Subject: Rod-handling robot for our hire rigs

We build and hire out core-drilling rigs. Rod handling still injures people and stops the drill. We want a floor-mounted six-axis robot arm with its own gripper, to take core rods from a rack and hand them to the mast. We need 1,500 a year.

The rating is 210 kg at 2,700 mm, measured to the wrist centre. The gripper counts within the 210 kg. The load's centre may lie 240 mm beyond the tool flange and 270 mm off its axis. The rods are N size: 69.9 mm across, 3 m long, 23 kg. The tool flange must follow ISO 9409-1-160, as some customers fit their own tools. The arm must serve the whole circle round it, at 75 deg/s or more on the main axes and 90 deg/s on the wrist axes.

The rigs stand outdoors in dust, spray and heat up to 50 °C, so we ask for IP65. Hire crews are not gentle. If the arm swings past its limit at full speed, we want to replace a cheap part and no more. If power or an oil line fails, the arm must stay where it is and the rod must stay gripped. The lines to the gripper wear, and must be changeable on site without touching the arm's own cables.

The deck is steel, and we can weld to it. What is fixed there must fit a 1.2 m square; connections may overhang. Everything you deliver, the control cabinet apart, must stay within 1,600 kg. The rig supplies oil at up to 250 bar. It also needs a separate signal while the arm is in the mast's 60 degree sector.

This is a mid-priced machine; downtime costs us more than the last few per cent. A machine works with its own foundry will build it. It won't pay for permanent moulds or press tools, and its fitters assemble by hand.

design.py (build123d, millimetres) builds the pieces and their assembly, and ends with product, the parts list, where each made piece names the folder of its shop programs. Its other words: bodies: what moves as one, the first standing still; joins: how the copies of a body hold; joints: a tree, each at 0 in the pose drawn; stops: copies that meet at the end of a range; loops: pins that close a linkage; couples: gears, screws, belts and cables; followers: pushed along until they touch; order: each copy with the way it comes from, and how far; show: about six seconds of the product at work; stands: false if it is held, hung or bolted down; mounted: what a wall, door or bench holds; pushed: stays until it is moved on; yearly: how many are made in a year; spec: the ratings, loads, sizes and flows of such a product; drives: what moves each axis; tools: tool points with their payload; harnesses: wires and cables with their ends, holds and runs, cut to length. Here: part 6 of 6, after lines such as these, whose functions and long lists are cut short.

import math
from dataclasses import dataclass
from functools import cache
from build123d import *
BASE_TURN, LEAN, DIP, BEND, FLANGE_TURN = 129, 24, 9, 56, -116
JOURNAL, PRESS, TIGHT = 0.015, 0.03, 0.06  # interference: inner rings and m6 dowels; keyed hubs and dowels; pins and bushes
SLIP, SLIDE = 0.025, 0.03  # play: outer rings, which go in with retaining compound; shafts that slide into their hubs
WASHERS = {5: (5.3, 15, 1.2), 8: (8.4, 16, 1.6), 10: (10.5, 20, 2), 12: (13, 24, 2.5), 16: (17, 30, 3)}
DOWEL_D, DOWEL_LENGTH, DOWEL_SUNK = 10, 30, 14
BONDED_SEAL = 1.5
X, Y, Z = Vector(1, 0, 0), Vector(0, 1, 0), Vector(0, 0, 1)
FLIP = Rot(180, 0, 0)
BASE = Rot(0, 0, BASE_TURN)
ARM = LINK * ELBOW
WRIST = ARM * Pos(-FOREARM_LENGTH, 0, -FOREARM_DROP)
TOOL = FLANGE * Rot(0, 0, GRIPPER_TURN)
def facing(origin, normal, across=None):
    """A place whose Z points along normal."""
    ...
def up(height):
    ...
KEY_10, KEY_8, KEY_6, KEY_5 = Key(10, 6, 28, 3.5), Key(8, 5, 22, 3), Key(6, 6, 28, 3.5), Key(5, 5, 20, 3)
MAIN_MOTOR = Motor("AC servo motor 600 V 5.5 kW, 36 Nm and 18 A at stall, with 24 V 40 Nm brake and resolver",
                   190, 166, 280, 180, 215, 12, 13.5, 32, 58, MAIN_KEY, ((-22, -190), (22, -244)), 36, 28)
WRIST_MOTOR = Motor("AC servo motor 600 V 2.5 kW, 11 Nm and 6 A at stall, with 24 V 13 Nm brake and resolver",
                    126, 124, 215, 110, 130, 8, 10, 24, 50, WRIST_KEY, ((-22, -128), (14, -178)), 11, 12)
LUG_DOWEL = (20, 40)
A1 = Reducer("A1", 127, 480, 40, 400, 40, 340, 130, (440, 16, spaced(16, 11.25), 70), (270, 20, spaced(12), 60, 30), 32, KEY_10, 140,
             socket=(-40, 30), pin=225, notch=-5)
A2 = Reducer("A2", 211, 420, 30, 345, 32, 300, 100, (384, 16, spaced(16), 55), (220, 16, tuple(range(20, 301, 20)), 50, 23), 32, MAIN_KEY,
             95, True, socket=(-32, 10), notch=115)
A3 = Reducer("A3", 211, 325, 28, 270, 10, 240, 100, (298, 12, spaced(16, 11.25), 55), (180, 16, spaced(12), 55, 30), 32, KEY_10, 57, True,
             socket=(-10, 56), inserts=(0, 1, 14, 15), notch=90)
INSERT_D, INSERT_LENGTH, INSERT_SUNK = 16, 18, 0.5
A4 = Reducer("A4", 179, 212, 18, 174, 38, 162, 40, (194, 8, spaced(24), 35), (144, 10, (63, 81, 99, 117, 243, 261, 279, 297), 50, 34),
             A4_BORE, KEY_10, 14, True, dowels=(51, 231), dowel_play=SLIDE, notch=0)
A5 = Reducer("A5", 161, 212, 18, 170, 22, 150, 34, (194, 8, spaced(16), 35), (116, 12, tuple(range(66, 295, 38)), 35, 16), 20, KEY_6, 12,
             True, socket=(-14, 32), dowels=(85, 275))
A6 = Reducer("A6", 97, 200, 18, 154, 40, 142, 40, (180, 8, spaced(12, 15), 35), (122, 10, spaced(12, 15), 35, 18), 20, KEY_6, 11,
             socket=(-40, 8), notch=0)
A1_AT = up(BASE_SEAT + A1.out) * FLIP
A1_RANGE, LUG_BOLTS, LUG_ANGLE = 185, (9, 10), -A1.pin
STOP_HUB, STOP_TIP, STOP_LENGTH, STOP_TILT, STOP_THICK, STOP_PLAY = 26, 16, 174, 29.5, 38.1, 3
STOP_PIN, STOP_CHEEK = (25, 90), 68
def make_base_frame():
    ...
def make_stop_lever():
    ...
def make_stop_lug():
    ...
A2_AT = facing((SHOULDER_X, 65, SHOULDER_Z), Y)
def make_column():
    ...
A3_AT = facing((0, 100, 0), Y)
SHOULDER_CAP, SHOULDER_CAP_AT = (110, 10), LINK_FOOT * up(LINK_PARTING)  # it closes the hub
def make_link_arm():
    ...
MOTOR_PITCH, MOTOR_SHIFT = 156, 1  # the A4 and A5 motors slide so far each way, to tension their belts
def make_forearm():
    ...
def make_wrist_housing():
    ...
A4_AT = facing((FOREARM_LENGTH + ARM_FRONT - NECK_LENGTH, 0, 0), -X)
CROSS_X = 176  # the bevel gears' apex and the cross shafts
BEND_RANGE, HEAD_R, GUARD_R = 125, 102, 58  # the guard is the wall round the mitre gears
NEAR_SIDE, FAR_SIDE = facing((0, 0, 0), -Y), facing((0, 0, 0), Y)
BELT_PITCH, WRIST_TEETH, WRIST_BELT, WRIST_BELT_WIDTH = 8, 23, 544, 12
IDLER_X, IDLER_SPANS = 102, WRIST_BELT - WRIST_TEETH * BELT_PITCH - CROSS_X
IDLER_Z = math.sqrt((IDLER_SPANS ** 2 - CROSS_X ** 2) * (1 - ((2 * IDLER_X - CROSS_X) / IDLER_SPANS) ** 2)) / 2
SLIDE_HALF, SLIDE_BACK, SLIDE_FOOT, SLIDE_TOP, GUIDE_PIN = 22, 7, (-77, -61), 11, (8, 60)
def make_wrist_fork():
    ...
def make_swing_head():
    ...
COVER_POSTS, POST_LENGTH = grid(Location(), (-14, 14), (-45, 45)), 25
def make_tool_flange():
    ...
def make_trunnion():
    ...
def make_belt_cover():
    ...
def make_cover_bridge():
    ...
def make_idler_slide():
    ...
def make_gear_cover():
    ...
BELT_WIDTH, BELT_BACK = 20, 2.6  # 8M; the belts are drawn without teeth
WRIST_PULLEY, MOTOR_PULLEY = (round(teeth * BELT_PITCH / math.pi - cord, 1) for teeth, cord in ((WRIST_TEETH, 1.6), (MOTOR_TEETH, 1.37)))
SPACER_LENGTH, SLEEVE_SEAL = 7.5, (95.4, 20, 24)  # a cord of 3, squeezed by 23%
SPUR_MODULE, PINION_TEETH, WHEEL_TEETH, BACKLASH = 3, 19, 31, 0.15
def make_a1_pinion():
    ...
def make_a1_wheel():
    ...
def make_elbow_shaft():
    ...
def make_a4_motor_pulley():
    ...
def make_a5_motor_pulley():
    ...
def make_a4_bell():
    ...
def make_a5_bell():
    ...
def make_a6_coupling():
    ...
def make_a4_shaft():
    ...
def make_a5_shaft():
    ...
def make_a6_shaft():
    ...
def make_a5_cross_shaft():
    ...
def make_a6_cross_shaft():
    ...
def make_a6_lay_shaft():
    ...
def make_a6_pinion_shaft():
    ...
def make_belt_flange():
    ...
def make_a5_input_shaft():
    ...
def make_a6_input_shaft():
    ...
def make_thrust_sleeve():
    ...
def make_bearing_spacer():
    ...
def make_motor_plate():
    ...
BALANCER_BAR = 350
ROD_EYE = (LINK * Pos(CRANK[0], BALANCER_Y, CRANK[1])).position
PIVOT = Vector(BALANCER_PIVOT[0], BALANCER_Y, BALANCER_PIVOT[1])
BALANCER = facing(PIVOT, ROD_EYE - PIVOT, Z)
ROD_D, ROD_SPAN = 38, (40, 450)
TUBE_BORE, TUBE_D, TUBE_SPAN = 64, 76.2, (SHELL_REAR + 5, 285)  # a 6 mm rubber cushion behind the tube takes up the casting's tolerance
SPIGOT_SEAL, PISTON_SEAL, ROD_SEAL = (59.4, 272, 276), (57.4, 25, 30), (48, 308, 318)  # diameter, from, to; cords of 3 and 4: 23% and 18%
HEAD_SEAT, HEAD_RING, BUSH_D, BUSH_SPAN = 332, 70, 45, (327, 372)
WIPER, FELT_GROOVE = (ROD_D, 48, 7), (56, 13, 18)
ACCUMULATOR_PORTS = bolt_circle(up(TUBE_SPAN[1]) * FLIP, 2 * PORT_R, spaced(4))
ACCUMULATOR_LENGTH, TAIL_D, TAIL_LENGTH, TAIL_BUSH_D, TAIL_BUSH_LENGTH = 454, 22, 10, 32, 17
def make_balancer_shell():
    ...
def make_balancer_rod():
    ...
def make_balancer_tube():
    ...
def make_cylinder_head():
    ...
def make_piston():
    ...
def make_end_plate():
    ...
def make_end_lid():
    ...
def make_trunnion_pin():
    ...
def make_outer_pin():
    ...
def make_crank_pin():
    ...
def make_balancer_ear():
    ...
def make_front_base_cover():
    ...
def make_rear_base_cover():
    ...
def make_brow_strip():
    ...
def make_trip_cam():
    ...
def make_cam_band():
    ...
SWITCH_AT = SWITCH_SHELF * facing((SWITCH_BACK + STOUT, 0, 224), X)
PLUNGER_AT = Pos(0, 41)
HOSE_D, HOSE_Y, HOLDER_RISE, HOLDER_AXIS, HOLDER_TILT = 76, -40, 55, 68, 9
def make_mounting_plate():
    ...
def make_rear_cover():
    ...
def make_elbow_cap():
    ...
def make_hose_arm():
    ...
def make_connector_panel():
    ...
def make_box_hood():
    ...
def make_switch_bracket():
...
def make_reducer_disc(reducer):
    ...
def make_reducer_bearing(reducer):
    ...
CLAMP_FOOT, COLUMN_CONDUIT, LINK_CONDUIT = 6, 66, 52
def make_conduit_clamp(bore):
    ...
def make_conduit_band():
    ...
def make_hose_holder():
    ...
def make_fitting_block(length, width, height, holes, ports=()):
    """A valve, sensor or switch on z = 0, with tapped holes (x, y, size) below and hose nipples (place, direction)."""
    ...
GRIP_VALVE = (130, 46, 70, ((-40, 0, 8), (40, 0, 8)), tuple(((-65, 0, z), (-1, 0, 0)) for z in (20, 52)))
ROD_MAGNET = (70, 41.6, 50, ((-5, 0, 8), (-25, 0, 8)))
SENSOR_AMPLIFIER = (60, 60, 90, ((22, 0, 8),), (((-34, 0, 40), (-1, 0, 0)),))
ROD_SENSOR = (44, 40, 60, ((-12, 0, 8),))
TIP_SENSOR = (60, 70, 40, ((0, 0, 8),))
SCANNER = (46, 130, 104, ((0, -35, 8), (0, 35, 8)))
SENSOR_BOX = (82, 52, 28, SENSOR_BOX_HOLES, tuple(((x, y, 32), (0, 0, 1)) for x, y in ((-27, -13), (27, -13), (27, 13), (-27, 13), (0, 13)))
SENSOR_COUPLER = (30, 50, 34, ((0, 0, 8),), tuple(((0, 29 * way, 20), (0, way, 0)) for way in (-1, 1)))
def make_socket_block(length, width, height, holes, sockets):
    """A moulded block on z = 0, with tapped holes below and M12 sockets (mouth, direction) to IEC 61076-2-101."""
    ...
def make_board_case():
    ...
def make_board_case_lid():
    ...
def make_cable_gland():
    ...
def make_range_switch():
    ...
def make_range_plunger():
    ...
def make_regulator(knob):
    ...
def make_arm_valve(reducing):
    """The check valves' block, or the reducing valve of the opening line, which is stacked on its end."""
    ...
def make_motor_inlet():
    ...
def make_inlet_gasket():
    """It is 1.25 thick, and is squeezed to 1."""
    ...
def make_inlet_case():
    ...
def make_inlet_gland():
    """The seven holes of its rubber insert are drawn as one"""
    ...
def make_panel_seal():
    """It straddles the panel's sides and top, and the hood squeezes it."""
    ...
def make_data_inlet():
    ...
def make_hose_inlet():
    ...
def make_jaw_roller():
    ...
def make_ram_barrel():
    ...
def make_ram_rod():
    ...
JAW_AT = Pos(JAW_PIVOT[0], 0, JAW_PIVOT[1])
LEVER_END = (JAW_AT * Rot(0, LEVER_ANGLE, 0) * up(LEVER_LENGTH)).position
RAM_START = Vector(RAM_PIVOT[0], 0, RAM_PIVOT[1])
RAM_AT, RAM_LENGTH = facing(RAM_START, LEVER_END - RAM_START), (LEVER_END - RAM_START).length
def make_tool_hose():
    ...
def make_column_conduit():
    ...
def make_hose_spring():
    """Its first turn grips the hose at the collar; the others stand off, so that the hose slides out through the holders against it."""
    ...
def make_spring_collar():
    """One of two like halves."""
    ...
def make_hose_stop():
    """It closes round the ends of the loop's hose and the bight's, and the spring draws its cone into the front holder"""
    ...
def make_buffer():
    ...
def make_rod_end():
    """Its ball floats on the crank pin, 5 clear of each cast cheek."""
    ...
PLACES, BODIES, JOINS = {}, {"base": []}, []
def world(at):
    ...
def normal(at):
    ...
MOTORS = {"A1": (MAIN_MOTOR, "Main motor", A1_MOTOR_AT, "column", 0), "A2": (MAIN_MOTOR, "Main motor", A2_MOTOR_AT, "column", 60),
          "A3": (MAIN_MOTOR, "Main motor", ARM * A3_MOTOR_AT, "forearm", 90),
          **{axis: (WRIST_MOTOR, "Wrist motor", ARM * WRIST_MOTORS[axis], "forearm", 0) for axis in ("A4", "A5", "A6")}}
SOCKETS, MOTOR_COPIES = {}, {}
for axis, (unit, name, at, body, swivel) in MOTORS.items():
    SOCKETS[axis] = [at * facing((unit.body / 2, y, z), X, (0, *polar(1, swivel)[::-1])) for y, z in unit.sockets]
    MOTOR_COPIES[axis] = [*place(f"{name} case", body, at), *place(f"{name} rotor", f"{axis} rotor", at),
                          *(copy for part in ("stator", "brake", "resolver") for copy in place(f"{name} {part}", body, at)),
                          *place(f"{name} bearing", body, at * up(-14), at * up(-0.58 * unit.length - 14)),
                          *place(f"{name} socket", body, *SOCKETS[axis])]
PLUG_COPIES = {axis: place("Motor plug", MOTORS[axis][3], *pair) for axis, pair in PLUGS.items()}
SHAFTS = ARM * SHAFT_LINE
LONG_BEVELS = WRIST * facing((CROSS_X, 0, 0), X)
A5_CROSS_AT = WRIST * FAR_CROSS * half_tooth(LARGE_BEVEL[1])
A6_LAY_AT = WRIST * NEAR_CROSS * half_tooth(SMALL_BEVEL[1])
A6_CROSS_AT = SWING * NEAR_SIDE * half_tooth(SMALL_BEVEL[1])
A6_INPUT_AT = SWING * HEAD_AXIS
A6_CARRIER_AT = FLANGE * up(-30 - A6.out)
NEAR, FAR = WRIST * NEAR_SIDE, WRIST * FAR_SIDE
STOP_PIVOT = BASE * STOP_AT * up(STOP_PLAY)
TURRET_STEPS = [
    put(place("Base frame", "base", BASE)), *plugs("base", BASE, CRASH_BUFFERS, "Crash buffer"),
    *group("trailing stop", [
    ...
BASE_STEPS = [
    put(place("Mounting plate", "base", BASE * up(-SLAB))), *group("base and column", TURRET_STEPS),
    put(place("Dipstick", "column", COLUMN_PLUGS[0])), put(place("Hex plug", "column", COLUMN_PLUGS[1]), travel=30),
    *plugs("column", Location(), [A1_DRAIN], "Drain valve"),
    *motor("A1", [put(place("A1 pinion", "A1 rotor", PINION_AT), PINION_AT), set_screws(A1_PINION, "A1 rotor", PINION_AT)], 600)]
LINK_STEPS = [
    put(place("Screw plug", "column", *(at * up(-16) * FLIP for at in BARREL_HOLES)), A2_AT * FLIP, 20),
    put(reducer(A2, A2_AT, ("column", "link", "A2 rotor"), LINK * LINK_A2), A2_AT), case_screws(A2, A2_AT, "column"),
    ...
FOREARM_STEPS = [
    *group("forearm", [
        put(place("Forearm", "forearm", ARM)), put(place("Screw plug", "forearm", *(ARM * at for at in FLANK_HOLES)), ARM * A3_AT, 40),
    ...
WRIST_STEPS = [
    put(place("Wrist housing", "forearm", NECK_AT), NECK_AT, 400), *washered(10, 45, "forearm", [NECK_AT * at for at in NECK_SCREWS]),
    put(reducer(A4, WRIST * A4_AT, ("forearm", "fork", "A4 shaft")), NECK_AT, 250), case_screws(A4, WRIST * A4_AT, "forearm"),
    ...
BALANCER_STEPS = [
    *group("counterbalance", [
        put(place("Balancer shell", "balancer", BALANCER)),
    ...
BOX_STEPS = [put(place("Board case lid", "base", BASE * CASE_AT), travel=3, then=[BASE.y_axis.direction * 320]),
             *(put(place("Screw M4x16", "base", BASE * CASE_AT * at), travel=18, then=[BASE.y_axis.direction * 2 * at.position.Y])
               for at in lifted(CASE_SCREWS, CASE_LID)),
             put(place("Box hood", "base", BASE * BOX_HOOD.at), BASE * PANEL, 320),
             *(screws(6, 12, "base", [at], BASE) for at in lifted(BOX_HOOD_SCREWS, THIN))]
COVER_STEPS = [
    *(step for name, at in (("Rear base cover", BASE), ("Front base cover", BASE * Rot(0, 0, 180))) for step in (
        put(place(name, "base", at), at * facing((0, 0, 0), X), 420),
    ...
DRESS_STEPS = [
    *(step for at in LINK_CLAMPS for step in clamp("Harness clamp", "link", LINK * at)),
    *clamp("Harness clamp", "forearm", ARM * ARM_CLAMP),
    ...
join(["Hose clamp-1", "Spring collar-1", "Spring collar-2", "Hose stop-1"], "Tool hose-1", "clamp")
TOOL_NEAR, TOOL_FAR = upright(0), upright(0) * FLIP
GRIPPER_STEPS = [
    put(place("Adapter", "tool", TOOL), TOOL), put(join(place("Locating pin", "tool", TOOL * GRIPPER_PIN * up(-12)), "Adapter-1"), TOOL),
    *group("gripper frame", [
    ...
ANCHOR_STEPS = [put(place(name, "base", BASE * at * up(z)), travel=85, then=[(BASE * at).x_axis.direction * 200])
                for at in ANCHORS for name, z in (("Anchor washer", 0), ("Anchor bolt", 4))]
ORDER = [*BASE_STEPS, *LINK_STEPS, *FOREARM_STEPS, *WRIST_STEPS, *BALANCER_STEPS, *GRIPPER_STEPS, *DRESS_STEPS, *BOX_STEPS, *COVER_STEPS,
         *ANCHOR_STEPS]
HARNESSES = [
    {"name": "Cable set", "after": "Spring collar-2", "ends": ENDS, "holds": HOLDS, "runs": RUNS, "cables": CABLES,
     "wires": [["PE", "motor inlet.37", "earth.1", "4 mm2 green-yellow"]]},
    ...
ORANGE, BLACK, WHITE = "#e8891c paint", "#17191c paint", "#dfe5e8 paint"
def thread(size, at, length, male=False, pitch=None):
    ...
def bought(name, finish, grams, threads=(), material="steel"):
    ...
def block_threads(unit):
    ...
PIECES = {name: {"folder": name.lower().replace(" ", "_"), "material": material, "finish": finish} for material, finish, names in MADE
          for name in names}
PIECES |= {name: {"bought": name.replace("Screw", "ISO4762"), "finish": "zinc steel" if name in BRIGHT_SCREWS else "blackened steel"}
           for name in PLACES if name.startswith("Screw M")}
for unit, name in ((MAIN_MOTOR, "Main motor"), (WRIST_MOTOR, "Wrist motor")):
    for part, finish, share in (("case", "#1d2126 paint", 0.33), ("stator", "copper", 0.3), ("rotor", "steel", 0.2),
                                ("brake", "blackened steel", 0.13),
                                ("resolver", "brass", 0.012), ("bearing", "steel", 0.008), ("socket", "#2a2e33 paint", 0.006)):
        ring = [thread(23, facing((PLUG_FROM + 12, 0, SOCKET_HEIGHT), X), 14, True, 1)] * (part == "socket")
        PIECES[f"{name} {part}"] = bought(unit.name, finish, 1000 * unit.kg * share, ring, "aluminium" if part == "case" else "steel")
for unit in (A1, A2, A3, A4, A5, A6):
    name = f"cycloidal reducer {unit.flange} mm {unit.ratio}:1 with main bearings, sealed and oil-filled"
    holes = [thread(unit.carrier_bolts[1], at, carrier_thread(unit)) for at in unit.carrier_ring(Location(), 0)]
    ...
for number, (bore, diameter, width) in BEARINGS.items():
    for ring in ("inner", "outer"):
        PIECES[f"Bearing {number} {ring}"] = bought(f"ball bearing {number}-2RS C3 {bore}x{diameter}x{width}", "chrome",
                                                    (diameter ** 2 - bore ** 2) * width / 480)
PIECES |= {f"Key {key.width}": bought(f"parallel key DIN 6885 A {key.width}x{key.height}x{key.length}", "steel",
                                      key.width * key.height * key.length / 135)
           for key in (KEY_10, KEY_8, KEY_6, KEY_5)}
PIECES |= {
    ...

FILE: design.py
    "Regulator knob": bought("pressure reducing valve with return check and locking knob", "#1257b8 plastic", 60),
    "Gripper valve": bought("hydraulic one-way throttle block G1/4, 250 bar", "aluminium", 1200, block_threads(GRIP_VALVE), "aluminium"),
    "Rod magnet": bought("permanent holding magnet 70x42x50, 400 N on a round rod", "zinc steel", 1050, block_threads(ROD_MAGNET)),
    "Sensor amplifier": bought("switching amplifier 24 V for an inductive sensor, IP67", "#e2c226 plastic", 280,
                               block_threads(SENSOR_AMPLIFIER), "PA6"),
    "Rod sensor": bought("inductive sensor 24 V, range 15 mm", "#e2c226 plastic", 150, block_threads(ROD_SENSOR), "PA6"),
    "Tip sensor": bought("ultrasonic distance sensor 24 V, range 1 m", "#e2b326 plastic", 250, block_threads(TIP_SENSOR), "PA6"),
    "Scanner": bought("laser rod-end sensor 24 V, range 1 m", "#0f5666 paint", 900, block_threads(SCANNER), "aluminium"),
    "Sensor box": bought("passive sensor distribution box, 4 x M12, IP67", "black plastic", 140, block_threads(SENSOR_BOX), "PA6"),
    "Sensor coupler": bought("M12 coupler block, 8 poles, IP67", "black plastic", 60, block_threads(SENSOR_COUPLER), "PA6"),
    **{name: bought("hydraulic cylinder 25/14, stroke 62, 160 bar, with pilot-operated check valve", finish, grams)
       for name, finish, grams in (("Ram barrel", BLACK, 1200), ("Ram rod", "chrome", 330))},
    "Jaw bush": bought("flanged bush 1 1/4 x 1 1/2 x 1/2 inch", "bronze", 55, material="bronze"),
    "Jaw roller": bought("stud roller 42 mm, M12", "zinc steel", 210, [thread(12, Location(), 12, True)])}


def hinge(name, on, moves, at, limits=None):
    return {"name": name, "type": "hinge", "on": on, "moves": moves, "at": world(at), "axis": normal(at),
            **({"range": list(limits)} if limits else {})}


def spindle(name, on, at):
    return hinge(name, on, name, at)


def slide(name, on, moves, at, limits):
    return {**hinge(name, on, moves, at, limits), "type": "slide"}


A2_NOW, A3_NOW = -90 - LEAN, 90 + LEAN + DIP
RAM_STROKE = math.floor(((JAW_AT * Rot(0, LEVER_ANGLE + JAW_TRAVEL, 0) * up(LEVER_LENGTH)).position - RAM_START).length - RAM_LENGTH)
# The trailing stop of A1, the buffers of A2 and A3 and the pads of A5 stand just past the controller's ranges
JOINTS = [
    hinge("A1", "base", "column", A1_AT * FLIP, (BASE_TURN - A1_RANGE, BASE_TURN + A1_RANGE)),
    hinge("A2", "column", "link", A2_AT * FLIP, (-146 - A2_NOW, -A2_NOW)),
    hinge("A3", "link", "forearm", ARM * A3_AT * FLIP, (-119 - A3_NOW, 155 - A3_NOW)),
    hinge("A4", "forearm", "fork", WRIST * A4_AT, (-350, 350)),
    hinge("A5", "fork", "head", NEAR, (-BEND_RANGE - BEND, BEND_RANGE - BEND)),
    hinge("A6", "head", "tool", A6_CARRIER_AT, (-350 - FLANGE_TURN, 350 - FLANGE_TURN)),
    spindle("A1 input", "column", A1_AT), spindle("A4 shaft", "forearm", SHAFTS), spindle("A5 shaft", "fork", LONG_BEVELS),
    spindle("A5 cross", "fork", A5_CROSS_AT),
    spindle("A5 input", "fork", FAR), spindle("A6 lay", "fork", A6_LAY_AT), spindle("A6 cross", "head", A6_CROSS_AT),
    spindle("A6 input", "head", A6_INPUT_AT),
    *(spindle(f"{axis} rotor", body, at) for axis, (_, _, at, body, _) in MOTORS.items() if axis != "A6"),
    spindle("A6 rotor", "fork", SHAFTS),  # its bearings are on the forearm; measured from the fork, so that A4 drags it
    hinge("balancer swing", "column", "balancer", facing(PIVOT, Y), (-6, 17)),
    slide("balancer stroke", "balancer", "balancer rod", BALANCER, (-4, 211)),
    hinge("trailing stop", "base", "stop lever", STOP_PIVOT, (0, 2 * STOP_TILT)),
    slide("range plunger", "base", "plunger", BASE * SWITCH_AT * PLUNGER_AT, (0, 5)),
    hinge("jaws", "tool", "jaws", TOOL * JAW_AT * FAR_SIDE, (0, JAW_TRAVEL)),
    hinge("ram swing", "tool", "ram", TOOL * facing(RAM_START, Y), (-4, 4)),
    slide("grip", "ram", "ram rod", TOOL * RAM_AT, (0, RAM_STROKE))]


def geared(unit, follower, output="carrier"):
    return {"follows": follower, "drive": unit.axis, "ratio": unit.ratio,
            "between": [f"{unit.axis} reducer input-1", f"{unit.axis} reducer {output}-1"], "unit": True}


COUPLES = [
    geared(A1, "A1 input"), geared(A2, "A2 rotor"), geared(A3, "A3 rotor"), geared(A4, "A4 shaft"), geared(A5, "A5 input", "case"),
    geared(A6, "A6 input"),
    {"follows": "A1 rotor", "drive": "A1 input", "ratio": -WHEEL_TEETH / PINION_TEETH, "between": ["A1 pinion-1", "A1 wheel-1"]},
    {"follows": "A4 rotor", "drive": "A4 shaft", "between": ["A4 motor pulley-1", "A4 bell-1"], "belt": "Motor belt-1"},
    {"follows": "A5 cross", "drive": "A5 input", "between": ["A5 cross shaft-1", "A5 input shaft-1"], "belt": "Wrist belt-2"},
    {"follows": "A5 shaft", "drive": "A5 cross", "ratio": -1, "between": ["Hollow mitre gear-1", "Large mitre gear-1"]},
    {"follows": "A5 rotor", "drive": "A5 shaft", "between": ["A5 motor pulley-1", "A5 bell-1"], "belt": "Motor belt-2"},
    {"follows": "A6 cross", "drive": "A6 input", "ratio": -1, "between": ["Small mitre gear-4", "Small mitre gear-3"]},
    {"follows": "A6 lay", "drive": "A6 cross", "between": ["A6 lay shaft-1", "A6 cross shaft-1"], "belt": "Wrist belt-1"},
    {"follows": "A6 rotor", "drive": "A6 lay", "ratio": -1, "between": ["Small mitre gear-2", "Small mitre gear-1"]}]

# Rated: the torque that a drive holds without end at a standstill. At full speed about half of it is left; moves draw on the peak
EFFICIENCY, GRIP_BAR = 0.75, 95
SPEEDS = {A1: 86, A2: 84, A3: 84, A4: 100, A5: 110, A6: 184}
DRIVES = []
for unit, speed in SPEEDS.items():
    rated = MOTORS[unit.axis][0].torque * unit.ratio * (WHEEL_TEETH / PINION_TEETH if unit is A1 else 1) * EFFICIENCY
    DRIVES.append({"joint": unit.axis, "by": MOTOR_COPIES[unit.axis][:2], "rated": round(rated, -1), "peak": round(2.5 * rated, -1),
                   "speed": speed, "brake": True,
                   **{A5: {"with": "A4"}, A6: {"with": "A5"}}.get(unit, {})})  # the A6 motor turns with A4 too
DRIVES.append({"joint": "grip", "by": ["Ram barrel-1", "Ram rod-1"], "rated": 49 * GRIP_BAR, "peak": 49 * GRIP_BAR, "speed": 100})

if __name__ == "__main__":
    assembly = Compound(children=[
        PLACES["Base frame"][0] * make_base_frame(),  # Base frame-1
        PLACES["Column"][0] * make_column(),  # Column-1
        PLACES["Link arm"][0] * make_link_arm(),  # Link arm-1
        PLACES["Forearm"][0] * make_forearm(),  # Forearm-1
        PLACES["Wrist housing"][0] * make_wrist_housing(),  # Wrist housing-1
        PLACES["Wrist fork"][0] * make_wrist_fork(),  # Wrist fork-1
        PLACES["Swing head"][0] * make_swing_head(),  # Swing head-1
        PLACES["Balancer shell"][0] * make_balancer_shell(),  # Balancer shell-1
        PLACES["Motor plate"][0] * make_motor_plate(),  # Motor plate-1
        PLACES["Gear cover"][0] * make_gear_cover(),  # Gear cover-1
        PLACES["Belt cover"][0] * make_belt_cover(),  # Belt cover-1
        PLACES["Cover bridge"][0] * make_cover_bridge(),  # Cover bridge-1
        *[at * make_idler_slide() for at in PLACES["Idler slide"]],  # Idler slide
        PLACES["Adapter"][0] * make_adapter(),  # Adapter-1
        PLACES["Thrust sleeve"][0] * make_thrust_sleeve(),  # Thrust sleeve-1
        *[at * make_cam_band() for at in PLACES["Cam band"]],  # Cam band
        PLACES["A1 pinion"][0] * make_a1_pinion(),  # A1 pinion-1
        PLACES["A1 wheel"][0] * make_a1_wheel(),  # A1 wheel-1
        PLACES["Tool flange"][0] * make_tool_flange(),  # Tool flange-1
        PLACES["Trunnion pin"][0] * make_trunnion_pin(),  # Trunnion pin-1
        PLACES["Outer pin"][0] * make_outer_pin(),  # Outer pin-1
        PLACES["Crank pin"][0] * make_crank_pin(),  # Crank pin-1
        PLACES["Balancer rod"][0] * make_balancer_rod(),  # Balancer rod-1
        PLACES["Jaw shaft"][0] * make_jaw_shaft(),  # Jaw shaft-1
        PLACES["Piston"][0] * make_piston(),  # Piston-1
        PLACES["Trunnion"][0] * make_trunnion(),  # Trunnion-1
        PLACES["Elbow shaft"][0] * make_elbow_shaft(),  # Elbow shaft-1
        PLACES["A4 shaft"][0] * make_a4_shaft(),  # A4 shaft-1
        PLACES["A5 shaft"][0] * make_a5_shaft(),  # A5 shaft-1
        PLACES["A6 shaft"][0] * make_a6_shaft(),  # A6 shaft-1
        PLACES["A5 cross shaft"][0] * make_a5_cross_shaft(),  # A5 cross shaft-1
        PLACES["A6 cross shaft"][0] * make_a6_cross_shaft(),  # A6 cross shaft-1
        PLACES["A5 input shaft"][0] * make_a5_input_shaft(),  # A5 input shaft-1
        PLACES["A6 input shaft"][0] * make_a6_input_shaft(),  # A6 input shaft-1
        PLACES["A6 lay shaft"][0] * make_a6_lay_shaft(),  # A6 lay shaft-1
        PLACES["A6 pinion shaft"][0] * make_a6_pinion_shaft(),  # A6 pinion shaft-1
        PLACES["Balancer tube"][0] * make_balancer_tube(),  # Balancer tube-1
        PLACES["A4 motor pulley"][0] * make_a4_motor_pulley(),  # A4 motor pulley-1
        PLACES["A5 motor pulley"][0] * make_a5_motor_pulley(),  # A5 motor pulley-1
        PLACES["A4 bell"][0] * make_a4_bell(),  # A4 bell-1
        PLACES["A5 bell"][0] * make_a5_bell(),  # A5 bell-1
        PLACES["A6 coupling"][0] * make_a6_coupling(),  # A6 coupling-1
        *[at * make_bearing_spacer() for at in PLACES["Bearing spacer"]],  # Bearing spacer
        PLACES["Cylinder head"][0] * make_cylinder_head(),  # Cylinder head-1
        PLACES["Balancer ear"][0] * make_balancer_ear(),  # Balancer ear-1
        PLACES["Stop lever"][0] * make_stop_lever(),  # Stop lever-1
        PLACES["Stop lug"][0] * make_stop_lug(),  # Stop lug-1
        PLACES["Trip cam"][0] * make_trip_cam(),  # Trip cam-1
        PLACES["Loop tray"][0] * make_loop_tray(),  # Loop tray-1
        *[at * make_tray_post() for at in PLACES["Tray post"]],  # Tray post
        PLACES["Elbow cap"][0] * make_elbow_cap(),  # Elbow cap-1
        PLACES["Brow strip"][0] * make_brow_strip(),  # Brow strip-1
        PLACES["Front base cover"][0] * make_front_base_cover(),  # Front base cover-1
        PLACES["Rear base cover"][0] * make_rear_base_cover(),  # Rear base cover-1
        PLACES["Rear cover"][0] * make_rear_cover(),  # Rear cover-1
        PLACES["Connector panel"][0] * make_connector_panel(),  # Connector panel-1
        PLACES["Box hood"][0] * make_box_hood(),  # Box hood-1
        PLACES["Switch bracket"][0] * make_switch_bracket(),  # Switch bracket-1
        PLACES["End plate"][0] * make_end_plate(),  # End plate-1
        PLACES["End lid"][0] * make_end_lid(),  # End lid-1
        PLACES["Hose arm"][0] * make_hose_arm(),  # Hose arm-1
        *[at * make_holder_bracket() for at in PLACES["Holder bracket"]],  # Holder bracket
        PLACES["Cable bracket"][0] * make_cable_bracket(),  # Cable bracket-1
        PLACES["Jaw lever"][0] * make_jaw_lever(),  # Jaw lever-1
        *[at * make_belt_flange() for at in PLACES["Belt flange"]],  # Belt flange
        PLACES["Gauge bracket"][0] * make_gauge_bracket(),  # Gauge bracket-1
        *[at * make_gauge_holder() for at in PLACES["Gauge holder"]],  # Gauge holder
        PLACES["Hose angle"][0] * make_hose_angle(),  # Hose angle-1
        PLACES["Mounting plate"][0] * make_mounting_plate(),  # Mounting plate-1
        PLACES["Valve plate"][0] * make_valve_plate(),  # Valve plate-1
        PLACES["Top plate"][0] * make_top_plate(),  # Top plate-1
        *[at * make_side_plate() for at in PLACES["Side plate"]],  # Side plate
        PLACES["Rear plate"][0] * make_rear_plate(),  # Rear plate-1
        PLACES["Ram lug"][0] * make_ram_lug(),  # Ram lug-1
        PLACES["Beam"][0] * make_beam(),  # Beam-1
        *[at * make_rod_fork() for at in PLACES["Rod fork"]],  # Rod fork
        *[at * make_beam_cap() for at in PLACES["Beam cap"]],  # Beam cap
        PLACES["Sensor boom"][0] * make_sensor_boom(),  # Sensor boom-1
        PLACES["Sensor shoe"][0] * make_sensor_shoe(),  # Sensor shoe-1
        *[at * make_shoe_gusset() for at in PLACES["Shoe gusset"]],  # Shoe gusset
        *[at * make_jaw() for at in PLACES["Jaw"]],  # Jaw
        *[at * make_jaw_plate() for at in PLACES["Jaw plate"]],  # Jaw plate
        PLACES["Resolver board"][0] * make_resolver_board(),  # Resolver board-1

        *[at * make_screw(3, 6) for at in PLACES["Screw M3x6"]],  # Screw M3x6
        *[at * make_screw(6, 12) for at in PLACES["Screw M6x12"]],  # Screw M6x12
        *[at * make_screw(6, 16) for at in PLACES["Screw M6x16"]],  # Screw M6x16
        *[at * make_screw(16, 70) for at in PLACES["Screw M16x70"]],  # Screw M16x70
        *[at * make_screw(6, 55) for at in PLACES["Screw M6x55"]],  # Screw M6x55
        *[at * make_screw(20, 60) for at in PLACES["Screw M20x60"]],  # Screw M20x60
        *[at * make_screw(16, 55) for at in PLACES["Screw M16x55"]],  # Screw M16x55
        *[at * make_screw(16, 60) for at in PLACES["Screw M16x60"]],  # Screw M16x60
        *[at * make_screw(16, 50) for at in PLACES["Screw M16x50"]],  # Screw M16x50
        *[at * make_screw(12, 45) for at in PLACES["Screw M12x45"]],  # Screw M12x45
        *[at * make_screw(12, 55) for at in PLACES["Screw M12x55"]],  # Screw M12x55
        *[at * make_screw(16, 80) for at in PLACES["Screw M16x80"]],  # Screw M16x80
        *[at * make_screw(5, 10) for at in PLACES["Screw M5x10"]],  # Screw M5x10
        *[at * make_screw(8, 25) for at in PLACES["Screw M8x25"]],  # Screw M8x25
        *[at * make_screw(8, 30) for at in PLACES["Screw M8x30"]],  # Screw M8x30
        *[at * make_screw(4, 16) for at in PLACES["Screw M4x16"]],  # Screw M4x16
        *[at * make_screw(8, 35) for at in PLACES["Screw M8x35"]],  # Screw M8x35
        *[at * make_screw(10, 50) for at in PLACES["Screw M10x50"]],  # Screw M10x50
        *[at * make_screw(12, 35) for at in PLACES["Screw M12x35"]],  # Screw M12x35
        *[at * make_screw(8, 20) for at in PLACES["Screw M8x20"]],  # Screw M8x20
        *[at * make_screw(5, 14) for at in PLACES["Screw M5x14"]],  # Screw M5x14
        *[at * make_screw(6, 20) for at in PLACES["Screw M6x20"]],  # Screw M6x20
        *[at * make_screw(6, 40) for at in PLACES["Screw M6x40"]],  # Screw M6x40
        *[at * make_screw(10, 35) for at in PLACES["Screw M10x35"]],  # Screw M10x35
        *[at * make_screw(10, 30) for at in PLACES["Screw M10x30"]],  # Screw M10x30
        *[at * make_screw(8, 12) for at in PLACES["Screw M8x12"]],  # Screw M8x12
        *[at * make_screw(8, 16) for at in PLACES["Screw M8x16"]],  # Screw M8x16
        *[at * make_screw(6, 25) for at in PLACES["Screw M6x25"]],  # Screw M6x25
        *[at * make_screw(10, 45) for at in PLACES["Screw M10x45"]],  # Screw M10x45
        *[at * make_motor_case(MAIN_MOTOR) for at in PLACES["Main motor case"]],  # Main motor case
        *[at * make_motor_inside(MAIN_MOTOR, "stator") for at in PLACES["Main motor stator"]],  # Main motor stator
        *[at * make_motor_rotor(MAIN_MOTOR) for at in PLACES["Main motor rotor"]],  # Main motor rotor
        *[at * make_motor_inside(MAIN_MOTOR, "brake") for at in PLACES["Main motor brake"]],  # Main motor brake
        *[at * make_motor_inside(MAIN_MOTOR, "resolver") for at in PLACES["Main motor resolver"]],  # Main motor resolver
        *[at * make_sleeve(MAIN_MOTOR.shaft + 6, MAIN_MOTOR.shaft + 28, 14) for at in PLACES["Main motor bearing"]],  # Main motor bearing
        *[at * make_motor_socket() for at in PLACES["Main motor socket"]],  # Main motor socket
        *[at * make_motor_case(WRIST_MOTOR) for at in PLACES["Wrist motor case"]],  # Wrist motor case
        *[at * make_motor_inside(WRIST_MOTOR, "stator") for at in PLACES["Wrist motor stator"]],  # Wrist motor stator
        *[at * make_motor_rotor(WRIST_MOTOR) for at in PLACES["Wrist motor rotor"]],  # Wrist motor rotor
        *[at * make_motor_inside(WRIST_MOTOR, "brake") for at in PLACES["Wrist motor brake"]],  # Wrist motor brake
        *[at * make_motor_inside(WRIST_MOTOR, "resolver") for at in PLACES["Wrist motor resolver"]],  # Wrist motor resolver
        *[at * make_sleeve(WRIST_MOTOR.shaft + 6, WRIST_MOTOR.shaft + 28, 14) for at in PLACES["Wrist motor bearing"]],  # Wrist motor bearing
        *[at * make_motor_socket() for at in PLACES["Wrist motor socket"]],  # Wrist motor socket
        PLACES["A1 reducer case"][0] * make_reducer_case(A1),  # A1 reducer case-1
        PLACES["A1 reducer carrier"][0] * make_reducer_carrier(A1),  # A1 reducer carrier-1
        *[at * make_reducer_disc(A1) for at in PLACES["A1 reducer disc"]],  # A1 reducer disc
        *[at * make_reducer_crank(A1) for at in PLACES["A1 reducer crank"]],  # A1 reducer crank
        *[at * make_reducer_bearing(A1) for at in PLACES["A1 reducer bearing"]],  # A1 reducer bearing
        PLACES["A1 reducer input"][0] * make_reducer_input(A1),  # A1 reducer input-1
        PLACES["A2 reducer case"][0] * make_reducer_case(A2),  # A2 reducer case-1
        PLACES["A2 reducer carrier"][0] * make_reducer_carrier(A2),  # A2 reducer carrier-1
        *[at * make_reducer_disc(A2) for at in PLACES["A2 reducer disc"]],  # A2 reducer disc
        *[at * make_reducer_crank(A2) for at in PLACES["A2 reducer crank"]],  # A2 reducer crank
        *[at * make_reducer_bearing(A2) for at in PLACES["A2 reducer bearing"]],  # A2 reducer bearing
        PLACES["A2 reducer input"][0] * make_reducer_input(A2),  # A2 reducer input-1
        PLACES["A3 reducer case"][0] * make_reducer_case(A3),  # A3 reducer case-1
        PLACES["A3 reducer carrier"][0] * make_reducer_carrier(A3),  # A3 reducer carrier-1
        *[at * make_reducer_disc(A3) for at in PLACES["A3 reducer disc"]],  # A3 reducer disc
        *[at * make_reducer_crank(A3) for at in PLACES["A3 reducer crank"]],  # A3 reducer crank
        *[at * make_reducer_bearing(A3) for at in PLACES["A3 reducer bearing"]],  # A3 reducer bearing
        PLACES["A3 reducer input"][0] * make_reducer_input(A3),  # A3 reducer input-1
        PLACES["A4 reducer case"][0] * make_reducer_case(A4),  # A4 reducer case-1
        PLACES["A4 reducer carrier"][0] * make_reducer_carrier(A4),  # A4 reducer carrier-1
        *[at * make_reducer_disc(A4) for at in PLACES["A4 reducer disc"]],  # A4 reducer disc
        *[at * make_reducer_crank(A4) for at in PLACES["A4 reducer crank"]],  # A4 reducer crank
        *[at * make_reducer_bearing(A4) for at in PLACES["A4 reducer bearing"]],  # A4 reducer bearing
        PLACES["A4 reducer input"][0] * make_reducer_input(A4),  # A4 reducer input-1
        PLACES["A5 reducer case"][0] * make_reducer_case(A5),  # A5 reducer case-1
        PLACES["A5 reducer carrier"][0] * make_reducer_carrier(A5),  # A5 reducer carrier-1
        *[at * make_reducer_disc(A5) for at in PLACES["A5 reducer disc"]],  # A5 reducer disc
        *[at * make_reducer_crank(A5) for at in PLACES["A5 reducer crank"]],  # A5 reducer crank
        *[at * make_reducer_bearing(A5) for at in PLACES["A5 reducer bearing"]],  # A5 reducer bearing
        PLACES["A5 reducer input"][0] * make_reducer_input(A5),  # A5 reducer input-1
        PLACES["A6 reducer case"][0] * make_reducer_case(A6),  # A6 reducer case-1
        PLACES["A6 reducer carrier"][0] * make_reducer_carrier(A6),  # A6 reducer carrier-1
        *[at * make_reducer_disc(A6) for at in PLACES["A6 reducer disc"]],  # A6 reducer disc
        *[at * make_reducer_crank(A6) for at in PLACES["A6 reducer crank"]],  # A6 reducer crank
        *[at * make_reducer_bearing(A6) for at in PLACES["A6 reducer bearing"]],  # A6 reducer bearing
        PLACES["A6 reducer input"][0] * make_reducer_input(A6),  # A6 reducer input-1
        *[at * make_bearing_ring("6006", False) for at in PLACES["Bearing 6006 inner"]],  # Bearing 6006 inner
        *[at * make_bearing_ring("6006", True) for at in PLACES["Bearing 6006 outer"]],  # Bearing 6006 outer
        *[at * make_bearing_ring("6206", False) for at in PLACES["Bearing 6206 inner"]],  # Bearing 6206 inner
        *[at * make_bearing_ring("6206", True) for at in PLACES["Bearing 6206 outer"]],  # Bearing 6206 outer
        PLACES["Bearing 3208 inner"][0] * make_bearing_ring("3208", False),  # Bearing 3208 inner-1
        PLACES["Bearing 3208 outer"][0] * make_bearing_ring("3208", True),  # Bearing 3208 outer-1
        PLACES["Bearing 6309 inner"][0] * make_bearing_ring("6309", False),  # Bearing 6309 inner-1
        PLACES["Bearing 6309 outer"][0] * make_bearing_ring("6309", True),  # Bearing 6309 outer-1
        PLACES["Bearing 6805 inner"][0] * make_bearing_ring("6805", False),  # Bearing 6805 inner-1
        PLACES["Bearing 6805 outer"][0] * make_bearing_ring("6805", True),  # Bearing 6805 outer-1
        PLACES["Bearing 6810 inner"][0] * make_bearing_ring("6810", False),  # Bearing 6810 inner-1
        PLACES["Bearing 6810 outer"][0] * make_bearing_ring("6810", True),  # Bearing 6810 outer-1
        PLACES["Bearing 6913 inner"][0] * make_bearing_ring("6913", False),  # Bearing 6913 inner-1
        PLACES["Bearing 6913 outer"][0] * make_bearing_ring("6913", True),  # Bearing 6913 outer-1
        PLACES["Bearing 6914 inner"][0] * make_bearing_ring("6914", False),  # Bearing 6914 inner-1
        PLACES["Bearing 6914 outer"][0] * make_bearing_ring("6914", True),  # Bearing 6914 outer-1
        *[at * make_key(KEY_10) for at in PLACES["Key 10"]],  # Key 10
        *[at * make_key(KEY_8) for at in PLACES["Key 8"]],  # Key 8
        *[at * make_key(KEY_6) for at in PLACES["Key 6"]],  # Key 6
        *[at * make_key(KEY_5) for at in PLACES["Key 5"]],  # Key 5
        *[at * make_set_screw(6, 6) for at in PLACES["Set screw"]],  # Set screw
        *[at * make_set_screw(10, 10) for at in PLACES["Screw plug"]],  # Screw plug
        *[at * make_set_screw(10, 30) for at in PLACES["Tension screw"]],  # Tension screw
        *[at * make_pin(DOWEL_D + JOURNAL, DOWEL_LENGTH) for at in PLACES["Dowel"]],  # Dowel
        *[at * make_diamond_dowel() for at in PLACES["Diamond dowel"]],  # Diamond dowel
        PLACES["Locating pin"][0] * make_pin(10, 45),  # Locating pin-1
        *[at * make_pin(10, 30) for at in PLACES["Ram pin"]],  # Ram pin
        *[at * make_pin(8, 2 * JAW_HUB) for at in PLACES["Cross pin"]],  # Cross pin
        *[at * make_pin(*GUIDE_PIN) for at in PLACES["Guide pin"]],  # Guide pin
        *[at * make_pin(20, 60) for at in PLACES["Ear dowel"]],  # Ear dowel
        PLACES["Stop pin"][0] * make_pin(*STOP_PIN),  # Stop pin-1
        *[at * make_sleeve(26, 44, STOP_PLAY) for at in PLACES["Lever pad"]],  # Lever pad
        PLACES["Lug dowel"][0] * make_pin(*LUG_DOWEL),  # Lug dowel-1
        *[at * make_sleeve(12, INSERT_D, INSERT_LENGTH) for at in PLACES["Thread insert"]],  # Thread insert
        *[at * make_sleeve(*WASHERS[8]) for at in PLACES["Washer M8"]],  # Washer M8
        *[at * make_sleeve(*WASHERS[10]) for at in PLACES["Washer M10"]],  # Washer M10
        *[at * make_sleeve(*WASHERS[12]) for at in PLACES["Washer M12"]],  # Washer M12
        *[at * make_sleeve(*WASHERS[16]) for at in PLACES["Washer M16"]],  # Washer M16
        *[at * make_sleeve(*WASHERS[5]) for at in PLACES["Washer M5"]],  # Washer M5
        PLACES["Earth screw"][0] * make_screw(6, 12),  # Earth screw-1
        *[at * make_o_ring(177, 2) for at in PLACES["Main motor O-ring"]],  # Main motor O-ring
        *[at * make_motor_gasket() for at in PLACES["Motor gasket"]],  # Motor gasket
        PLACES["Gear cover O-ring"][0] * make_o_ring(154, 2),  # Gear cover O-ring-1
        PLACES["Belt cover O-ring"][0] * make_o_ring(160, 2),  # Belt cover O-ring-1
        PLACES["Head O-ring"][0] * make_o_ring(SPIGOT_SEAL[0], 3),  # Head O-ring-1
        PLACES["Sleeve O-ring"][0] * make_o_ring(SLEEVE_SEAL[0], 3),  # Sleeve O-ring-1
        PLACES["Circlip 62"][0] * make_circlip(62),  # Circlip 62-1
        PLACES["Circlip 80"][0] * make_circlip(80),  # Circlip 80-1
        *[at * make_sleeve(6.2, 10, 1) for at in PLACES["Sealing washer M6"]],  # Sealing washer M6
        *[at * make_sleeve(10.3, 16, BONDED_SEAL) for at in PLACES["Sealing washer M10"]],  # Sealing washer M10
        *[at * make_sleeve(20.3, 28, BONDED_SEAL) for at in PLACES["Sealing washer M20"]],  # Sealing washer M20
        PLACES["Seal shim"][0] * make_sleeve(45, 55, 1),  # Seal shim-1
        PLACES["Shaft steady"][0] * make_sleeve(15.8, 18.8, 30),  # Shaft steady-1
        PLACES["Rod seal"][0] * make_sleeve(ROD_D - 0.8, ROD_SEAL[0] + 0.8, 10),  # Rod seal-1
        PLACES["Rod wiper"][0] * make_lip_seal(*WIPER),  # Rod wiper-1
        PLACES["Piston seal"][0] * make_o_ring(PISTON_SEAL[0], 4),  # Piston seal-1
        PLACES["Piston wiper"][0] * make_sleeve(FELT_GROOVE[0], TUBE_BORE + 1, FELT_GROOVE[2] - FELT_GROOVE[1]),  # Piston wiper-1
        *[at * make_accumulator() for at in PLACES["Accumulator"]],  # Accumulator
        *[at * make_sleeve(TAIL_D, TAIL_BUSH_D, TAIL_BUSH_LENGTH) for at in PLACES["Tail bush"]],  # Tail bush
        *[at * make_pin(8 + TIGHT, 10) for at in PLACES["Expander plug"]],  # Expander plug
        PLACES["Tube cushion"][0] * make_tube_cushion(),  # Tube cushion-1
        PLACES["Fill valve"][0] * make_plug_screw(10, 10, 17, 40),  # Fill valve-1
        PLACES["Burst plug"][0] * make_plug_screw(10, 10, 17, 7),  # Burst plug-1
        PLACES["Pressure gauge"][0] * make_pressure_gauge(),  # Pressure gauge-1
        *[at * make_stop_pad() for at in PLACES["Stop pad"]],  # Stop pad
        *[at * make_crash_buffer() for at in PLACES["Crash buffer"]],  # Crash buffer
        *[at * make_anchor_bolt() for at in PLACES["Anchor bolt"]],  # Anchor bolt
        *[at * make_sleeve(25, 44, 4) for at in PLACES["Anchor washer"]],  # Anchor washer
        *[at * make_mitre_gear(*SMALL_BEVEL) for at in PLACES["Small mitre gear"]],  # Small mitre gear
        PLACES["Large mitre gear"][0] * make_mitre_gear(*LARGE_BEVEL),  # Large mitre gear-1
        PLACES["Hollow mitre gear"][0] * make_mitre_gear(*HOLLOW_BEVEL),  # Hollow mitre gear-1
        *[at * make_motor_plug() for at in PLACES["Motor plug"]],  # Motor plug
        PLACES["Needle bearing"][0] * make_sleeve(30.04, 37 + SLIP + JOURNAL, 12),  # Needle bearing-1
        *[at * make_belt(MOTOR_PULLEY, BELT_WIDTH, (MOTOR_PITCH, 0)) for at in PLACES["Motor belt"]],  # Motor belt
        *[at * make_belt(WRIST_PULLEY, WRIST_BELT_WIDTH, (CROSS_X, 0), (IDLER_X, IDLER_Z)) for at in PLACES["Wrist belt"]],  # Wrist belt
        *[at * make_belt_tensioner() for at in PLACES["Belt tensioner"]],  # Belt tensioner
        PLACES["Shaft seal"][0] * make_lip_seal(*SHAFT_SEALS["Shaft seal"]),  # Shaft seal-1
        PLACES["Cross shaft seal"][0] * make_lip_seal(*SHAFT_SEALS["Cross shaft seal"]),  # Cross shaft seal-1
        PLACES["Lay shaft seal"][0] * make_lip_seal(*SHAFT_SEALS["Lay shaft seal"]),  # Lay shaft seal-1
        *[at * make_lip_seal(*SHAFT_SEALS["Gear hub seal"]) for at in PLACES["Gear hub seal"]],  # Gear hub seal
        PLACES["Pinion shaft seal"][0] * make_lip_seal(*SHAFT_SEALS["Pinion shaft seal"]),  # Pinion shaft seal-1
        PLACES["Sealing cap"][0] * make_sealing_cap(92, 6),  # Sealing cap-1
        PLACES["Shoulder cap"][0] * make_sealing_cap(*SHOULDER_CAP),  # Shoulder cap-1
        PLACES["Gear cap"][0] * make_sealing_cap(37, 7),  # Gear cap-1
        *[at * make_sleeve(6.4, 12, POST_LENGTH) for at in PLACES["Cover post"]],  # Cover post
        *[at * make_blanking_cap(76, 90) for at in PLACES["Access cap"]],  # Access cap
        PLACES["Link plug"][0] * make_link_plug(),  # Link plug-1
        *[at * make_buffer() for at in PLACES["Buffer"]],  # Buffer
        *[at * make_plug_screw(16, 12, 21, 7) for at in PLACES["Hex plug"]],  # Hex plug
        PLACES["Dipstick"][0] * make_dipstick(),  # Dipstick-1
        PLACES["Drain valve"][0] * make_plug_screw(16, 12, 21, 18),  # Drain valve-1
        *[at * make_gauge_cartridge() for at in PLACES["Gauge cartridge"]],  # Gauge cartridge
        PLACES["Gauge nut"][0] * make_nut(10, 16, 8.4),  # Gauge nut-1
        *[at * make_plug_screw(10, 9, 14, 10) for at in PLACES["Breather"]],  # Breather
        PLACES["Rod bush"][0] * make_sleeve(ROD_D + 0.1, BUSH_D, BUSH_SPAN[1] - BUSH_SPAN[0]),  # Rod bush-1
        *[at * make_sleeve(30.03, 36, 20.8) for at in PLACES["Trunnion bush"]],  # Trunnion bush
        PLACES["Rod end"][0] * make_rod_end(),  # Rod end-1
        PLACES["Motor inlet"][0] * make_motor_inlet(),  # Motor inlet-1
        PLACES["Inlet case"][0] * make_inlet_case(),  # Inlet case-1
        PLACES["Inlet gland"][0] * make_inlet_gland(),  # Inlet gland-1
        *[at * make_inlet_gasket() for at in PLACES["Inlet gasket"]],  # Inlet gasket
        PLACES["Panel seal"][0] * make_panel_seal(),  # Panel seal-1
        PLACES["Board case"][0] * make_board_case(),  # Board case-1
        PLACES["Board case lid"][0] * make_board_case_lid(),  # Board case lid-1
        *[at * make_cable_gland() for at in PLACES["Cable gland"]],  # Cable gland
        *[at * make_data_inlet() for at in PLACES["Data inlet"]],  # Data inlet
        *[at * make_hose_inlet() for at in PLACES["Hose inlet"]],  # Hose inlet
        *[at * make_nut(20, 24, 4) for at in PLACES["Inlet nut"]],  # Inlet nut
        PLACES["Range switch"][0] * make_range_switch(),  # Range switch-1
        PLACES["Range plunger"][0] * make_range_plunger(),  # Range plunger-1
        *[at * make_conduit_clamp(COLUMN_CONDUIT) for at in PLACES["Conduit clamp"]],  # Conduit clamp
        PLACES["Conduit band"][0] * make_conduit_band(),  # Conduit band-1
        *[at * make_conduit_clamp(LINK_CONDUIT) for at in PLACES["Harness clamp"]],  # Harness clamp
        *[at * make_conduit_clamp(HOSE_D) for at in PLACES["Hose clamp"]],  # Hose clamp
        PLACES["Column conduit"][0] * make_column_conduit(),  # Column conduit-1
        PLACES["Tool hose"][0] * make_tool_hose(),  # Tool hose-1
        PLACES["Hose spring"][0] * make_hose_spring(),  # Hose spring-1
        *[at * make_spring_collar() for at in PLACES["Spring collar"]],  # Spring collar
        PLACES["Hose stop"][0] * make_hose_stop(),  # Hose stop-1
        *[at * make_hose_holder() for at in PLACES["Hose holder"]],  # Hose holder
        PLACES["Arm valve"][0] * make_arm_valve(False),  # Arm valve-1
        PLACES["Opening valve"][0] * make_arm_valve(True),  # Opening valve-1
        PLACES["Regulator"][0] * make_regulator(False),  # Regulator-1
        PLACES["Regulator knob"][0] * make_regulator(True),  # Regulator knob-1
        *[at * make_fitting_block(*GRIP_VALVE) for at in PLACES["Gripper valve"]],  # Gripper valve
        *[at * make_fitting_block(*ROD_MAGNET) for at in PLACES["Rod magnet"]],  # Rod magnet
        *[at * make_fitting_block(*ROD_SENSOR) for at in PLACES["Rod sensor"]],  # Rod sensor
        *[at * make_socket_block(*SENSOR_AMPLIFIER) for at in PLACES["Sensor amplifier"]],  # Sensor amplifier
        PLACES["Sensor box"][0] * make_socket_block(*SENSOR_BOX),  # Sensor box-1
        PLACES["Sensor coupler"][0] * make_socket_block(*SENSOR_COUPLER),  # Sensor coupler-1
        PLACES["Tip sensor"][0] * make_fitting_block(*TIP_SENSOR),  # Tip sensor-1
        PLACES["Scanner"][0] * make_fitting_block(*SCANNER),  # Scanner-1
        PLACES["Ram barrel"][0] * make_ram_barrel(),  # Ram barrel-1
        PLACES["Ram rod"][0] * make_ram_rod(),  # Ram rod-1
        *[at * make_jaw_bush() for at in PLACES["Jaw bush"]],  # Jaw bush
        *[at * make_jaw_roller() for at in PLACES["Jaw roller"]],  # Jaw roller
    ])

product = {
    "name": "Six-axis industrial robot arm, 210 kg, with core-rod gripper", "yearly": 1500,
    "pieces": PIECES, "bodies": BODIES, "joins": JOINS, "joints": JOINTS, "couples": COUPLES, "drives": DRIVES, "harnesses": HARNESSES,
    "order": ORDER,
    "loops": [{"between": ["balancer rod", "link"], "at": world(Pos(ROD_EYE)), "axis": [0, 1, 0]},
              {"between": ["ram rod", "jaws"], "at": world(TOOL * Pos(LEVER_END)), "axis": normal(TOOL_FAR)}],
    "followers": [{"joint": "range plunger", "between": ["Range plunger-1", "Trip cam-1"], "toward": -1},
                  {"joint": "trailing stop", "between": ["Stop lever-1", "Stop lug-1"], "pushed": True}],
    "stops": [{"joint": "trailing stop", "at": at, "between": ["Stop lever-1", f"Crash buffer-{k + 1}"]}
              for k, at in enumerate((0, 2 * STOP_TILT))],
    # The payload includes the 77 kg gripper, and may lie 270 off the flange's axis
    "tools": [{"on": "Tool flange-1", "at": world(TOOL * up(240)), "payload_kg": 210}],
    "show": [{"move": {"A1": 70, "A2": 55, "A3": -25, "A5": -5, "A6": 60}, "seconds": 1.5}, {"move": {"grip": RAM_STROKE}, "seconds": 0.7},
             {"move": {"A1": 150, "A2": 25, "A3": -50, "A4": 90, "A5": -30, "A6": 0}, "seconds": 1.8},
             {"move": {"grip": 0}, "seconds": 0.7},
             {"move": {"A1": 0, "A2": 0, "A3": 0, "A4": 0, "A5": 0}, "seconds": 2.6}],
    "stands": False, "mounted": ["Mounting plate-1"],
    # 1270 kg of robot, the 95 kg mounting plate, and an estimated 85 kg of gripper and hose package
    "spec": {"grams": 1450000, "mates": [["Tool flange-1", "PCD 160"]],
             "ip": 65,
             "loads": [{"in": "Balancer tube-1", "bar": BALANCER_BAR}],
             "flows": [{"of": "oil", "bar": BALANCER_BAR, "in": world(BALANCER * Pos(25, 0, 150)),
                        "out": world(BALANCER * ACCUMULATOR_PORTS[0] * up(-17)), "bore": 4}]},
}
